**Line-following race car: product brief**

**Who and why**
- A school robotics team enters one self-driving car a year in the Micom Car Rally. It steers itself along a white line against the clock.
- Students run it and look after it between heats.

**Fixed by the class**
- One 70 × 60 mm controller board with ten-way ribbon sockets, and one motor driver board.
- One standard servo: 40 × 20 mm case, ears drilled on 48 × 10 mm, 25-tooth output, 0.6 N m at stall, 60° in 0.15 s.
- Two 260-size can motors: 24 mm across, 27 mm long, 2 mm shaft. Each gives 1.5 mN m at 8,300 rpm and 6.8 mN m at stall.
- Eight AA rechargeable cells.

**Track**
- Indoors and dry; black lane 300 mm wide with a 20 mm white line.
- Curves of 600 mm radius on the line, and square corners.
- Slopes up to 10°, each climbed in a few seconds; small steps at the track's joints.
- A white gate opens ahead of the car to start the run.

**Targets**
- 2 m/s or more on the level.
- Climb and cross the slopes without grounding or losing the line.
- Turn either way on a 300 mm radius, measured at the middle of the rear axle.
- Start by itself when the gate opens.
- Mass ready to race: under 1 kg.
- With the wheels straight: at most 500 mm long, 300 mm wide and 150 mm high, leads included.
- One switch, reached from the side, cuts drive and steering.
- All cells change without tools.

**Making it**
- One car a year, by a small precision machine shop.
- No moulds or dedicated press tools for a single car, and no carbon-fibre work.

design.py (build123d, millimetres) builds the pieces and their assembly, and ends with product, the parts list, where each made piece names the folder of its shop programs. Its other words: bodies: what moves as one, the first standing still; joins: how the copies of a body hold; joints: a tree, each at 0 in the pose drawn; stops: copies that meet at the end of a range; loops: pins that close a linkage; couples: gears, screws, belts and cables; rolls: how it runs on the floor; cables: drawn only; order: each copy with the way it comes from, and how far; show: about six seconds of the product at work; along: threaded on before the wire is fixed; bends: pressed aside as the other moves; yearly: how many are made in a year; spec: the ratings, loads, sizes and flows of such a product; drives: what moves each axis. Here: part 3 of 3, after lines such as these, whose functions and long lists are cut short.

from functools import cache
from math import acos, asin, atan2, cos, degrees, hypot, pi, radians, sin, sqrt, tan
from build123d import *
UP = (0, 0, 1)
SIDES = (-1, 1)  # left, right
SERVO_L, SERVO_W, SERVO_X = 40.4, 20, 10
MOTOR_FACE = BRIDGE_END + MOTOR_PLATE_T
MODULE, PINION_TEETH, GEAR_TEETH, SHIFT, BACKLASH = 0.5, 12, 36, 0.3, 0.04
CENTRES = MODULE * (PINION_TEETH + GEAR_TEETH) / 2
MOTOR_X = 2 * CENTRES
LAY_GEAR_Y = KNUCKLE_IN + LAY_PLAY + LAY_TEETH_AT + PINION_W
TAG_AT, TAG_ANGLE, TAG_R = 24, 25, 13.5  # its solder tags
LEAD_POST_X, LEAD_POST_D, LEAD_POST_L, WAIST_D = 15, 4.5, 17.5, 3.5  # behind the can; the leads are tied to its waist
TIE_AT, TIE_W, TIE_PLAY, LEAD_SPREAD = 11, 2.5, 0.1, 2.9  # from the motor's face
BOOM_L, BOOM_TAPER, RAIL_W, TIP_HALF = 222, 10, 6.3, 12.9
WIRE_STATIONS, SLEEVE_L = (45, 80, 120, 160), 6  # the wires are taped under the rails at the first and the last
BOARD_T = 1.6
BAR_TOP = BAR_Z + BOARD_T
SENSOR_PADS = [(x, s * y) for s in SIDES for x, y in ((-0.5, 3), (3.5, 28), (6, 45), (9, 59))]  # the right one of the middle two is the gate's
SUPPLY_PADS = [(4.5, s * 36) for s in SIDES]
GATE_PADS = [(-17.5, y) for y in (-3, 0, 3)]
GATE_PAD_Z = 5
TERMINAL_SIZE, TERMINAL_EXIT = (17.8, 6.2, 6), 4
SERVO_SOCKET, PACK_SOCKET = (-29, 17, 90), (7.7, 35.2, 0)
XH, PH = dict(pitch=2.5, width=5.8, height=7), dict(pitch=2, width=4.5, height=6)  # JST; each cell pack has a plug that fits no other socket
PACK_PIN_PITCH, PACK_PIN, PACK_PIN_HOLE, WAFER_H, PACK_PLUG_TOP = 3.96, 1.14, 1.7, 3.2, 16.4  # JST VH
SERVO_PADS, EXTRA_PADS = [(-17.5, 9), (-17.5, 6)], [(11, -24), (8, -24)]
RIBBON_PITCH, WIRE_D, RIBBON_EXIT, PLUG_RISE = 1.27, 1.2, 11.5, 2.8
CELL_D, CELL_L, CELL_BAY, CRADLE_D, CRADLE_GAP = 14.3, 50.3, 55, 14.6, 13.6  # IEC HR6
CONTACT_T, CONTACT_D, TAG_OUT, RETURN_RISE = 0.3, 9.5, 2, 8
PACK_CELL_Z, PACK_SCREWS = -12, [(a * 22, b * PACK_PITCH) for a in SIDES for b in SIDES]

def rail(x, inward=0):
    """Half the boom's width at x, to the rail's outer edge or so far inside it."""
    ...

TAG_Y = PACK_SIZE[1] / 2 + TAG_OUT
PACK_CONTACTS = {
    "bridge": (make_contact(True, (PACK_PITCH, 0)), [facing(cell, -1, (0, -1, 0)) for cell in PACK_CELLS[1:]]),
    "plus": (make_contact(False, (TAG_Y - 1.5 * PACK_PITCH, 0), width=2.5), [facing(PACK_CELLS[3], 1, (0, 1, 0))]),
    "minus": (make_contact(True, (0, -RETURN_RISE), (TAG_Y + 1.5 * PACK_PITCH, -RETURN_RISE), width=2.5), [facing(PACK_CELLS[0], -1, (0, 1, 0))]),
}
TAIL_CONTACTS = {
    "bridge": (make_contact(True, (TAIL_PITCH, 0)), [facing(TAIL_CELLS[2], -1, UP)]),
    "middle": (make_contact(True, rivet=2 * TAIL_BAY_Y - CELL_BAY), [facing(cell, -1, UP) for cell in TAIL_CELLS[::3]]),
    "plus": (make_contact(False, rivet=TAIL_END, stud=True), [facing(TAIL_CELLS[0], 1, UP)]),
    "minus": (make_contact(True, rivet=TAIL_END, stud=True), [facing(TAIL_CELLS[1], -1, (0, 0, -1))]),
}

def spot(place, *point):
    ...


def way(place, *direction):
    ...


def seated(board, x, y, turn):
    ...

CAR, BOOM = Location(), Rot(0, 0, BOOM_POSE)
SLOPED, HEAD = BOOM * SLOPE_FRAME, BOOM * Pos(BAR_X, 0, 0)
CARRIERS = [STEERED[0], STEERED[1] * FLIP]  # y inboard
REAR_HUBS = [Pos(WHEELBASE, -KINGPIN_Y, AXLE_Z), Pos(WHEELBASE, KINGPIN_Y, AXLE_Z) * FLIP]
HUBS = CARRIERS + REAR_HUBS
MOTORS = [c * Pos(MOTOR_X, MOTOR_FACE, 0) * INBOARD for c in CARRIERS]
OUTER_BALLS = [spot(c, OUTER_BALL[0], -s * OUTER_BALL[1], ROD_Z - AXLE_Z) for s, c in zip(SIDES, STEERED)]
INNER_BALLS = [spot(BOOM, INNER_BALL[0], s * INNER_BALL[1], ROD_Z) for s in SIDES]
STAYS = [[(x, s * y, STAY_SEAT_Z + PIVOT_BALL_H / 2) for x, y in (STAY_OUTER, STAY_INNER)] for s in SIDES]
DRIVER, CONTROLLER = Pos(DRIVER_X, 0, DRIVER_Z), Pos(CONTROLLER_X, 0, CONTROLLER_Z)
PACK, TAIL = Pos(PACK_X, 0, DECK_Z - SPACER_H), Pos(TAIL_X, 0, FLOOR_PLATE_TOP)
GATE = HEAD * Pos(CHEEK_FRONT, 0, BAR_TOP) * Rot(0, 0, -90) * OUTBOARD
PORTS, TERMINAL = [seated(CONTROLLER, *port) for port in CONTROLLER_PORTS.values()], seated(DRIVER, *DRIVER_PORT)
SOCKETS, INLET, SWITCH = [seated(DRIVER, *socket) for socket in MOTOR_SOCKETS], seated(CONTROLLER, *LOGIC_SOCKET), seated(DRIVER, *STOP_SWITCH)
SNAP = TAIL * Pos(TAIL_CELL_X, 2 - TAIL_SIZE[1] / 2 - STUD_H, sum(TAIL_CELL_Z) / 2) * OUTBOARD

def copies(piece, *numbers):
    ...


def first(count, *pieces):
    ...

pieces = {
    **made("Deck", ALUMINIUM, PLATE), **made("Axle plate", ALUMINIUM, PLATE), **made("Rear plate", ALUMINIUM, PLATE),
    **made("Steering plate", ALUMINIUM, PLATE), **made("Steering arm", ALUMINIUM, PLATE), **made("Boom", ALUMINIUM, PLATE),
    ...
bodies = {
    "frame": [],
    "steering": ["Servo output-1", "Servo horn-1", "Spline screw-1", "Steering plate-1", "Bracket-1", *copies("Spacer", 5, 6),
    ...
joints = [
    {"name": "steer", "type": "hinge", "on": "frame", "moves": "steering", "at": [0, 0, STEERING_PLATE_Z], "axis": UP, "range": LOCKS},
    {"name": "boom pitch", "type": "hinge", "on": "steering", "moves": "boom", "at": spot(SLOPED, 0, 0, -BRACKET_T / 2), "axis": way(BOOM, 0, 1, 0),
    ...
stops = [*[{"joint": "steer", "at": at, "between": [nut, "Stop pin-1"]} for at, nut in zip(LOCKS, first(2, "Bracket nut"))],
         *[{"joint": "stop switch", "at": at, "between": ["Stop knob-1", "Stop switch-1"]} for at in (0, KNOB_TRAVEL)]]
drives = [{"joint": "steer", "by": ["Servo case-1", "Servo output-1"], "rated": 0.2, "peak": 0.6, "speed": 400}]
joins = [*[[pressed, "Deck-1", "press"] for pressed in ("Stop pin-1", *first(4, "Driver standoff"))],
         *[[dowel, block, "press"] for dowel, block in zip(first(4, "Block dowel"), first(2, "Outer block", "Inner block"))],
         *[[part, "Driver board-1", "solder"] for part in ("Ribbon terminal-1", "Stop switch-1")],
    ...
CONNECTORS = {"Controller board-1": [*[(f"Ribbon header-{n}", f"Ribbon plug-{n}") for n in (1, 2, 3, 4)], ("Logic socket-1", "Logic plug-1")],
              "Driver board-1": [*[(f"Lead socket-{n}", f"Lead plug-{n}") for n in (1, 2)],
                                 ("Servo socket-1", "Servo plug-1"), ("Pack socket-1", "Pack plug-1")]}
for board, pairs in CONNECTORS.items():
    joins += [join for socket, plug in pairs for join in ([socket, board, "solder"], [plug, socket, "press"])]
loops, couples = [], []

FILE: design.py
for n, side, c, rear in zip((1, 2), ("left", "right"), CARRIERS, REAR_HUBS):
    pair, rear_pair, m = (2 * n - 1, 2 * n), (2 * n + 3, 2 * n + 4), n + 2
    axis = way(c, 0, 1 if n == 1 else -1, 0)
    one = lambda *names, n=n: [f"{name}-{n}" for name in names]
    bodies[f"{side} carrier"] = [*one("Carrier", "Lay pin", "Motor plate", "Motor can", "Motor cap", "Lead post", "Lead post screw", "Cable tie", "Steering arm", "Arm dowel",
                                      "Arm screw", "Ball riser", "Outer ball stud", "Outer ball nut"),
                                 *[x for name in ("Kingpin outer ring", "Wheel outer ring", "Bridge screw", "Motor screw") for x in copies(name, *pair)]]
    bodies[f"{side} tie rod"] = one("Outer rod end", "Turnbuckle", "Inner rod end")
    bodies[f"{side} front wheel"] = [*one("Front axle", "Wheel gear", "Gear pin", "Axle shim", "Wheel pin", "Rim", "Tyre core", "Tyre skin", "Wheel washer", "Lock washer", "Wheel screw"),
                                     *copies("Wheel inner ring", *pair)]
    bodies[f"{side} lay shaft"] = one("Lay pinion", "Lay gear")
    bodies[f"{side} rotor"] = one("Motor rotor", "Motor pinion")
    bodies[f"{side} rear wheel"] = [f"Rear axle-{n}", *one("Wheel pin", "Rim", "Tyre core", "Tyre skin", "Wheel washer", "Lock washer", "Wheel screw", n=m),
                                    *copies("Wheel inner ring", *rear_pair), *copies("Collar", *pair), *copies("Set screw", *pair)]
    joints += [
        {"name": f"{side} kingpin", "type": "hinge", "on": "frame", "moves": f"{side} carrier", "at": spot(c, 0, 0, 0), "axis": UP},
        {"name": f"{side} tie rod", "type": "hinge", "on": "steering", "moves": f"{side} tie rod", "at": INNER_BALLS[n - 1], "axis": UP},
        {"name": f"{side} front wheel", "type": "hinge", "on": f"{side} carrier", "moves": f"{side} front wheel", "at": spot(c, 0, 0, 0), "axis": axis},
        {"name": f"{side} lay shaft", "type": "hinge", "on": f"{side} carrier", "moves": f"{side} lay shaft", "at": spot(c, CENTRES, LAY_GEAR_Y, 0), "axis": axis},
        {"name": f"{side} rotor", "type": "hinge", "on": f"{side} carrier", "moves": f"{side} rotor", "at": spot(c, MOTOR_X, MOTOR_FACE, 0), "axis": axis},
        {"name": f"{side} rear wheel", "type": "hinge", "on": "frame", "moves": f"{side} rear wheel", "at": spot(rear, 0, 0, 0), "axis": [0, 1, 0]},
    ]
    loops.append({"between": [f"{side} tie rod", f"{side} carrier"], "type": "ball", "at": OUTER_BALLS[n - 1], "axis": UP})
    couples += [{"follows": f"{side} lay shaft", "drive": f"{side} front wheel", "ratio": -GEAR_TEETH / PINION_TEETH, "between": one("Lay pinion", "Wheel gear")},
                {"follows": f"{side} rotor", "drive": f"{side} lay shaft", "ratio": -GEAR_TEETH / PINION_TEETH, "between": one("Motor pinion", "Lay gear")}]
    drives.append({"joint": f"{side} front wheel", "by": one("Motor can", "Motor rotor"), "rated": 0.0115, "peak": 0.052, "speed": 5500})
    joins += [[*one(a, b), "press"] for a, b in (("Lay pin", "Carrier"), ("Arm dowel", "Carrier"), ("Lay gear", "Lay pinion"), ("Motor pinion", "Motor rotor"),
                                                 ("Gear pin", "Front axle"), ("Wheel pin", "Front axle"))]
    joins += [[*one("Cable tie", "Lead post"), "tie"], [f"Wheel pin-{m}", f"Rear axle-{n}", "press"]]
    # Contact cement holds the sponge on the rim; the skin sticks to the sponge and to its own lap by its silicone adhesive.
    joins += [[*one(a, b, n=k), "glue"] for k in (n, m) for a, b in (("Tyre core", "Rim"), ("Tyre skin", "Tyre core"))]
    for k, r, pin, block in zip(pair, rear_pair, ("Upper kingpin", "Lower kingpin"), ("Outer block", "Inner block")):
        joins += [[f"Kingpin outer ring-{k}", f"Carrier-{n}", "press"], [f"Kingpin inner ring-{k}", f"{pin}-{n}", "press"],
                  [f"Wheel outer ring-{k}", f"Carrier-{n}", "press"], [f"Wheel inner ring-{k}", f"Front axle-{n}", "press"],
                  [f"Wheel outer ring-{r}", f"{block}-{n}", "press"], [f"Wheel inner ring-{r}", f"Rear axle-{n}", "press"]]

# Supplies, and what they feed
#   Logic, 4.8 V 0.3 A: tail cells - snap - red and black leads - controller J5 - switch and 0.75 A fuse - guard - processor, serial chip, sensors, power lamp.
#     The guard blocks reversed cells and anything over 5.8 V; a supervisor holds the processor in reset when they run down.
#   Power, 4.8 V, 5.2 A with everything stalled: cells under the deck - red and black leads - driver J5 - stop switch and 5 A fuse - both bridges, their gate logic, two lamps and the servo.
#     At stall this rail sags to about 3.7 V; the gate logic works down to 2 V.
#     The stop switch cuts motors and servo; with the processor in reset the bridges short the motors, which is the only brake.
#   Left and right motor, 2.1 A each at stall: an H-bridge each on the driver, with 25 us of dead time - a 0.75 A resettable fuse each - J2 and J3 - two wires of 0.25 mm2.
#   Servo, 1 A, with its own potentiometer: driver J4 - three-wire lead; its pulse comes from controller J2 on the white and grey wires.
#   Seven line sensors and the modulated gate sensor, each on an input of its own: controller J1 - ten-wire ribbon - sensor bar - three links to the gate board.
#   Bridge inputs and two lamps: controller J3 - ten-wire ribbon - driver J1. Start button and motor-supply sense: controller J4 - green and blue wires.
RAINBOW = ["#7a3b1e", "#d03a24", "#e8782a", "#e6cf3a", "#3f9a4a", "#3558b8", "#6d4f9e", "#a9a6a8", "#ece6e0", "#1c1c1c"]
RED, YELLOW, GREY, IVORY, DARK = "#b02828", "#d8d23c", RAINBOW[7], RAINBOW[8], RAINBOW[9]
DOWN, PLUG_TOP = (0, 0, -1), XH["height"] + PLUG_RISE
BUNCH = [(-1.25, 0), (-0.63, -1.1), (0, 0), (0.63, -1.1), (1.25, 0)]  # five wires taped under a rail


def lead(colour, d, stations, start, end):
    """A wire through (body, point) stations, which leaves and arrives in the given directions."""
    points = [Vector(*point) for _, point in stations]
    ways = [Vector(*start), *[(b - a).normalized() + (c - b).normalized() for a, b, c in zip(points, points[1:], points[2:])], Vector(*end)]
    return {"d": d, "finish": f"{colour} plastic", "through": [[body, list(p), list(w.normalized())] for (body, _), p, w in zip(stations, points, ways)]}


def course(body, place, *points):
    return [(body, spot(place, *point)) for point in points]


def beside(stations, offsets):
    """The stations moved to the side and up, each by its own offset."""
    points = [Vector(*point) for _, point in stations]
    runs = [(points[min(k + 1, len(points) - 1)] - points[max(k - 1, 0)]).normalized() for k in range(len(points))]
    sides = [run.cross(Vector(UP)).normalized() for run in runs]
    return [(body, list(p + side * a + side.cross(run) * b)) for (body, _), p, run, side, (a, b) in zip(stations, points, runs, sides, offsets)]


def ribbon_end(port, wire, height=RIBBON_EXIT):
    return course("frame", port, ((wire - 4.5) * RIBBON_PITCH, 3.1, height))


def sensor_wire(wire):
    """Over the steering as a ribbon, beside a rail until it is past the stay, under it in a bunch of five, and out to its pad on the bar."""
    s, k = (-1, wire) if wire < 5 else (1, wire - 5)
    flat, rank = ((k - 2) * RIBBON_PITCH, 0), 4 - k if s < 0 else k
    arch = beside(course("frame", CAR, (56, -10, 86), (42, -11, 85), (29, -9, 83), (17, -3, 80)), [((wire - 4.5) * RIBBON_PITCH, 0)] * 4)
    drop = {-1: [(-9, 7, 75), (-23, 6, 73), (-34, 0, 70), (-40, -10, 66), (-42, -21, 61), (-45, -30, 56.5), (-53, -36, 51.5), (-60, -39.5, 50.5)],
            1: [(-10, 14, 80), (-24, 20, 80.5), (-35, 25.5, 75), (-44, 30.5, 60), (-53, 36, 51.5), (-60, 39.5, 50.5)]}[s]
    under = [(-x, s * (rail(-x, RAIL_W / 2)), -1) for x in WIRE_STATIONS]
    run = course("steering", BOOM, *drop[:2]) + course("boom", BOOM, *drop[2:]) + course("boom", SLOPED, *under, (-182, s * 13, -2.5), (-195, s * 5.5, -2.5))
    run = beside(run, [flat, flat] + [BUNCH[k]] * (len(run) - 2))
    x, y = SUPPLY_PADS[s > 0] if rank == 4 else SENSOR_PADS[rank + 4 * (s > 0)]
    step = 1.4 * rank
    fan = [(x + 10, y, 14.5)] if rank == 0 else [(17.5 + step, s * 4.5, 23), (19 + step, s * 14, 28), (22 + step, s * 28, 25), (x + 12, y + s * 2, 18)]
    return lead(RAINBOW[wire], WIRE_D, ribbon_end(PORTS[0], wire) + arch + run + course("boom", HEAD, *fan, (x + 2, y, 13), (x, y, BAR_TOP)), (-1, 0, 0), DOWN)


def driver_wire(wire):
    start, end = ribbon_end(PORTS[2], wire), ribbon_end(TERMINAL, wire, TERMINAL_EXIT)
    x = start[0][1][0]
    return lead(RAINBOW[wire], WIRE_D, start + course("frame", CAR, (x, -33.5, 82.5), (x, -35, 75), (x, -32, 66), (x, -26.5, 60)) + end, (0, -1, 0), (0, 1, 0))


def motor_wire(k, pole):
    """From the driver's front edge in a slack loop, and through the tie on the lead post to its tag."""
    side, lift = ("left", "right")[k], pole * 0.65
    loop = [[(55, -9, 69.5), (46, -20, 65.5), (40.5, -34, 59), (41, -47, 52), (45, -56, 42)], [(56, 9, 70.5), (53, 24, 71), (59, 41, 65), (63, 53, 56), (52, 57, 42)]][k]
    tag = (Rot(0, 0, pole * TAG_ANGLE) * Pos(TAG_R - 0.7, 0, TAG_AT - 0.25)).position
    can = course(f"{side} carrier", MOTORS[k], (23, lift + 6 * SIDES[k], -5), (19, 4 * lift, 2), *[(LEAD_POST_X, pole * LEAD_SPREAD, TIE_AT + z) for z in (-2, TIE_W + 1)], tuple(tag))
    free = course("frame", CAR, *[(x + lift, y, z + lift) for x, y, z in loop])
    return lead(YELLOW if pole > 0 else (GREY, IVORY)[k], WIRE_D, course("frame", SOCKETS[k], (pole * XH["pitch"] / 2, 0, PLUG_TOP)) + free + can, UP, way(MOTORS[k], 0, 0, 1))


def servo_wire(k, colour):
    """Out between the rear posts, and up round the deck's edge."""
    y = k * 1.15
    run = course("frame", CAR, (SERVO_X + SERVO_L / 2, y, 18.5), (41, y, 19), (49.5, 7 + y, 24), (50, 21 + y, 36), (49, 24.5 + y, 47.5),
                 (49.5, 22.5 + 1.5 * y, 61), (53.5, 19 + 2 * y, 68.3))
    return lead(colour, 1.1, run + course("frame", seated(DRIVER, *SERVO_SOCKET), (k * XH["pitch"], 0, PLUG_TOP)), (1, 0, 0), DOWN)


def pack_wire(pole, colour):
    x = pole * PACK_PIN_PITCH / 2
    tag = course("frame", PACK, ((CELL_BAY + CONTACT_T) / 2, TAG_Y, PACK_CELL_Z + RETURN_RISE * (pole > 0)))
    run = course("frame", CAR, (111 + x, 44, 38 + 2 * x), (110 + x, 47, 52), (108 + x, 45, 69), (101.5 + x, 40, 78))
    return lead(colour, 1.6, tag + run + course("frame", seated(DRIVER, *PACK_SOCKET), (x, 0, PACK_PLUG_TOP)), (0, 1, 0), DOWN)


def logic_wire(pole, colour):
    run = [(136.5, -59, 50), (130, -49, 52), (123.5, -36, 54), (123, -22, 55), (123, 24, 55), (122, 40, 62), (121, 45, 77), (124, 38, 89), (127, 20, 92.5)]
    run = course("frame", SNAP, (-pole * 0.9 - 1, 13.2, 2.2)) + course("frame", CAR, *[(x - pole * 0.85, y, z + pole * 0.6) for x, y, z in run])
    return lead(colour, 1.4, run + course("frame", INLET, (-pole * PH["pitch"] / 2, 0, PH["height"] + PLUG_RISE)), UP, DOWN)


def signal_wire(port, wire, run, pad, start):
    return lead(RAINBOW[wire], WIRE_D, ribbon_end(port, wire) + course("frame", CAR, *run) + course("frame", DRIVER, (*pad, BOARD_T)), start, DOWN)

cables = [
    *[sensor_wire(wire) for wire in range(10)], *[driver_wire(wire) for wire in range(10)],
    *[motor_wire(k, pole) for k in (0, 1) for pole in SIDES], *[servo_wire(k, colour) for k, colour in ((-1, DARK), (0, RED), (1, IVORY))],
    pack_wire(-1, RED), pack_wire(1, DARK), logic_wire(1, RED), logic_wire(-1, DARK),
    signal_wire(PORTS[1], 8, [(59.5, 15, 81), (59.5, 12, 73), (66.5, 9.5, 64)], SERVO_PADS[0], (-1, 0, 0)),
    signal_wire(PORTS[1], 7, [(59.5, 13, 81), (59.5, 9.5, 73), (66.5, 6.5, 64)], SERVO_PADS[1], (-1, 0, 0)),
    signal_wire(PORTS[3], 4, [(107.5, -34, 82), (109, -35, 74), (103, -28, 64)], EXTRA_PADS[0], (0, -1, 0)),
    signal_wire(PORTS[3], 5, [(105.5, -34, 82), (106, -35, 74), (100, -28, 64)], EXTRA_PADS[1], (0, -1, 0)),
    *[lead("#c8c8c8", 0.6, course("boom", GATE, (-y, GATE_PAD_Z, BOARD_T)) + course("boom", HEAD, (x, y, BAR_TOP)), way(HEAD, -1, 0, 0), DOWN) for x, y in GATE_PADS],
]


def put(names, source=None, travel=30):
    names = [names] if isinstance(names, str) else names
    return {"put": names, "from": list(source), "travel": travel} if source else {"put": names}


def group(name, *steps):
    return {"group": name, "steps": list(steps)}


def rings(kind, n):
    return [f"{kind} outer ring-{n}", f"{kind} inner ring-{n}"]


def carrier_steps(n):
    """Kingpins and axle each take a bearing first, and go into the carrier under a sleeve on its flange, so that no press loads the balls.

    The axle's sleeve is slotted for the wheel pin. The inboard bearing is pressed by both rings at once, with knuckle and axle tip on the anvil.
    """
    c, a, b = CARRIERS[n - 1], 2 * n - 1, 2 * n
    inboard, outboard, ahead = way(c, 0, 1, 0), way(c, 0, -1, 0), way(c, -1, 0, 0)
    return [group(f"lay shaft {n}", put(f"Lay pinion-{n}"), put(f"Lay gear-{n}", inboard)),
            group(f"motor {n}", put([f"Motor can-{n}", f"Motor cap-{n}", f"Motor rotor-{n}"]), put(f"Motor plate-{n}", outboard),
                  put(copies("Motor screw", a, b), outboard), put(f"Motor pinion-{n}", outboard), put(f"Lead post-{n}", inboard),
                  put(f"Lead post screw-{n}", inboard),
                  {"put": [f"Cable tie-{n}"], "in_place": "tied"}),
            group(f"upper kingpin {n}", put(f"Upper kingpin-{n}"), put(rings("Kingpin", a), DOWN)),
            group(f"lower kingpin {n}", put(f"Lower kingpin-{n}"), put(rings("Kingpin", b), UP)),
            group(f"front axle {n}", put(f"Front axle-{n}"), put(f"Wheel pin-{n}", ahead), put(f"Axle shim-{n}", inboard), put(rings("Wheel", a), inboard)),
            group(f"carrier {n}", put(f"Carrier-{n}"), put(f"@upper kingpin {n}", UP), put(f"@lower kingpin {n}", DOWN), put(f"@front axle {n}", outboard, 45),
                  put(rings("Wheel", b), inboard), put(f"Wheel gear-{n}", inboard), put(f"Gear pin-{n}", ahead), put(f"Lay pin-{n}", inboard), put(f"@lay shaft {n}", inboard),
                  put(f"@motor {n}", inboard), put(copies("Bridge screw", a, b), inboard, 40), put(f"Arm dowel-{n}", UP), put(f"Steering arm-{n}", UP),
                  put(f"Arm screw-{n}", UP))]


def link_steps(n):
    (outer, inner), a, b = STAYS[n - 1], 2 * n - 1, 2 * n
    stay, rod = (Vector(outer) - Vector(inner)).normalized(), (Vector(OUTER_BALLS[n - 1]) - Vector(INNER_BALLS[n - 1])).normalized()
    return [group(f"stay {n}", put(f"Stay rod-{n}"), put([f"Stay end-{a}", f"Stay ball-{a}"], stay), put([f"Stay end-{b}", f"Stay ball-{b}"], -stay)),
            group(f"tie rod {n}", put(f"Turnbuckle-{n}"), put([f"Outer rod end-{n}", f"Outer ball stud-{n}"], rod), put([f"Inner rod end-{n}", f"Inner ball stud-{n}"], -rod))]


def block_steps(n):
    """Both blocks go on their axle first, so that it holds them square while they are screwed down."""
    inboard, outboard = way(REAR_HUBS[n - 1], 0, 1, 0), way(REAR_HUBS[n - 1], 0, -1, 0)
    return [group(f"outer block {n}", put(f"Outer block-{n}"), put(rings("Wheel", 2 * n + 3), inboard, 15), put(f"Block dowel-{n}", DOWN)),
            group(f"inner block {n}", put(f"Inner block-{n}"), put(rings("Wheel", 2 * n + 4), outboard, 15), put(f"Block dowel-{n + 2}", DOWN)),
            group(f"rear shaft {n}", put(f"Rear axle-{n}"), put(f"Wheel pin-{n + 2}", (-1, 0, 0)), put(f"@outer block {n}", inboard, 70),
                  put(f"Collar-{2 * n - 1}", inboard, 60), put(f"Collar-{2 * n}", inboard), put(f"@inner block {n}", inboard))]


def wheel_steps(n):
    outboard = way(HUBS[n - 1], 0, -1, 0)
    return [group(f"wheel {n}", put(f"Rim-{n}"), put(f"Tyre core-{n}", outboard), {"put": [f"Tyre skin-{n}"], "in_place": "wound"}),
            put(f"@wheel {n}", outboard), put(f"Wheel washer-{n}", outboard), put(f"Lock washer-{n}", outboard), put(f"Wheel screw-{n}", outboard)]


def holder(body, kind, contacts):
    return [body, *[copy for name, (_, places) in contacts.items() for copy in first(len(places), f"{kind} {name} contact")]]


def fitted(board):
    return [put(board), put([socket for socket, _ in CONNECTORS[board]], UP), put([plug for _, plug in CONNECTORS[board]], UP)]


OFF_SLOPE, UNDER_SLOPE = way(SLOPED, 0, 0, 1), way(SLOPED, 0, 0, -1)
order = [
    put("Axle plate-1"), put(first(4, "Servo post"), UP), put(first(4, "Post screw"), DOWN), put(first(4, "Chassis post"), UP), put(first(4, "Chassis screw"), DOWN),
    *carrier_steps(1), *carrier_steps(2), put(["@carrier 1"], UP, 50), put(["@carrier 2"], UP, 50), put(first(2, "Kingpin nut"), DOWN), put(first(2, "Stay lug"), UP),
    *link_steps(1), *link_steps(2), put("@stay 1", UP), put("@stay 2", UP), put(first(2, "Outer stay screw"), UP),
    group("deck", put("Deck-1"), put(["Stop pin-1", *first(4, "Driver standoff")], DOWN), put(first(2, "Inner stay screw"), UP), put(first(2, "Stay nut"), DOWN)),
    put("@deck", UP), put(copies("Stay nut", 3, 4), DOWN, 10), put(copies("Chassis screw", 5, 6, 7, 8), UP), put(first(2, "Kingpin washer"), UP), put(first(2, "Kingpin lock nut"), UP),
    put(["Servo case-1", "Servo output-1"], UP, 50), put(first(4, "Servo screw"), UP),
    *block_steps(1), *block_steps(2),
    group("rear axle", put("Rear plate-1"), put("@rear shaft 1", UP), put("@rear shaft 2", UP), put(first(8, "Block screw"), DOWN), put(first(4, "Set screw"), UP, 6),
          put(holder("Tail cell holder-1", "Tail", TAIL_CONTACTS), (1, 0, 0)), put(first(2, "Tail screw"), UP, 50), put(first(2, "Tail nut"), DOWN)),
    put(first(4, "Holder screw"), UP), put(first(4, "Spacer"), DOWN), put(holder("Motor cell holder-1", "Pack", PACK_CONTACTS), DOWN, 50),
    put(first(4, "Holder nut"), DOWN), put("@rear axle", DOWN, 50), put(first(2, "Deck screw"), UP),
    put(first(2, "Ball riser"), UP), put("@tie rod 1", UP), put("@tie rod 2", UP), put(first(2, "Outer ball nut"), DOWN),
    group("head", put("Sensor bar-1"), put("Bar backing-1", DOWN), put(first(2, "Skid"), DOWN), put(first(2, "Skid screw"), UP), put("Gate board-1", UP), put(first(2, "Cheek"), UP)),
    group("boom", put("Steering plate-1"), put("Servo horn-1", DOWN), put(first(2, "Horn screw"), UP), put("Bracket-1", DOWN), put(first(2, "Bracket screw"), UP),
          put(copies("Spacer", 5, 6), DOWN), put(first(2, "Bracket nut"), DOWN), put("Boom-1", OFF_SLOPE), put(first(2, "Boom screw"), OFF_SLOPE),
          put(first(2, "Boom washer"), UNDER_SLOPE), put(copies("Bracket nut", 3, 4), UNDER_SLOPE),
          put(first(2, "Tip lug"), OFF_SLOPE), put(first(2, "Lug screw"), UNDER_SLOPE), put("@head", way(SLOPED, -1, 0, 0), 40),
          put("Cheek screw-1", way(HEAD, 0, -1, 0)), put("Cheek screw-2", way(HEAD, 0, 1, 0))),
    put("@boom", UP, 40), put("Spline screw-1", UP), put(first(2, "Inner ball nut"), UP),
    group("controller", *fitted("Controller board-1")),
    group("driver", *fitted("Driver board-1"), put(["Ribbon terminal-1", "Stop switch-1", "Stop knob-1"], UP), put(first(2, "Front pillar"), UP), put(first(2, "Front pillar screw"), DOWN)),
    put("@driver", UP), put(first(4, "Driver washer"), UP), put(first(4, "Driver screw"), UP),
    put(first(2, "Rear pillar"), UP), put("@controller", UP), put([*copies("Front pillar screw", 3, 4), *first(2, "Rear pillar screw")], UP, 45),
    put(first(4, "Cell"), DOWN), *[put(copies("Cell", n, n + 2), (1, 0, 0)) for n in (5, 6)], put("Battery snap-1", (0, -1, 0), 4),
    {"put": first(4, "Wire sleeve"), "in_place": "wound"},
    *[step for n in (1, 2, 3, 4) for step in wheel_steps(n)],
]

product = {
    "name": "Micom Car Rally line racer", "yearly": 1, "pieces": pieces, "bodies": bodies, "joins": joins, "joints": joints, "stops": stops, "loops": loops, "couples": couples, "drives": drives,
    "bends": [["Bracket-1", copy] for copy in ("Boom-1", *first(2, "Boom washer"), *copies("Bracket nut", 3, 4))],
    "rolls": {"along": [-1, 0, 0], "wheels": [[f"{side} {end} wheel", f"Tyre skin-{n + k}"] for end, n in (("front", 1), ("rear", 3)) for k, side in enumerate(("left", "right"))]},
    "cables": cables, "order": order,
    "show": [{"move": {"roll": 120}, "seconds": 1}, {"move": {"roll": 240, "steer": 36}, "seconds": 1.5}, {"move": {"roll": 440, "steer": -40}, "seconds": 2.2},
             {"move": {"roll": 600, "steer": 0}, "seconds": 1.3}],
    "spec": {"grams": 730, "size": [422, 205, None], "volts": 4.8},
}
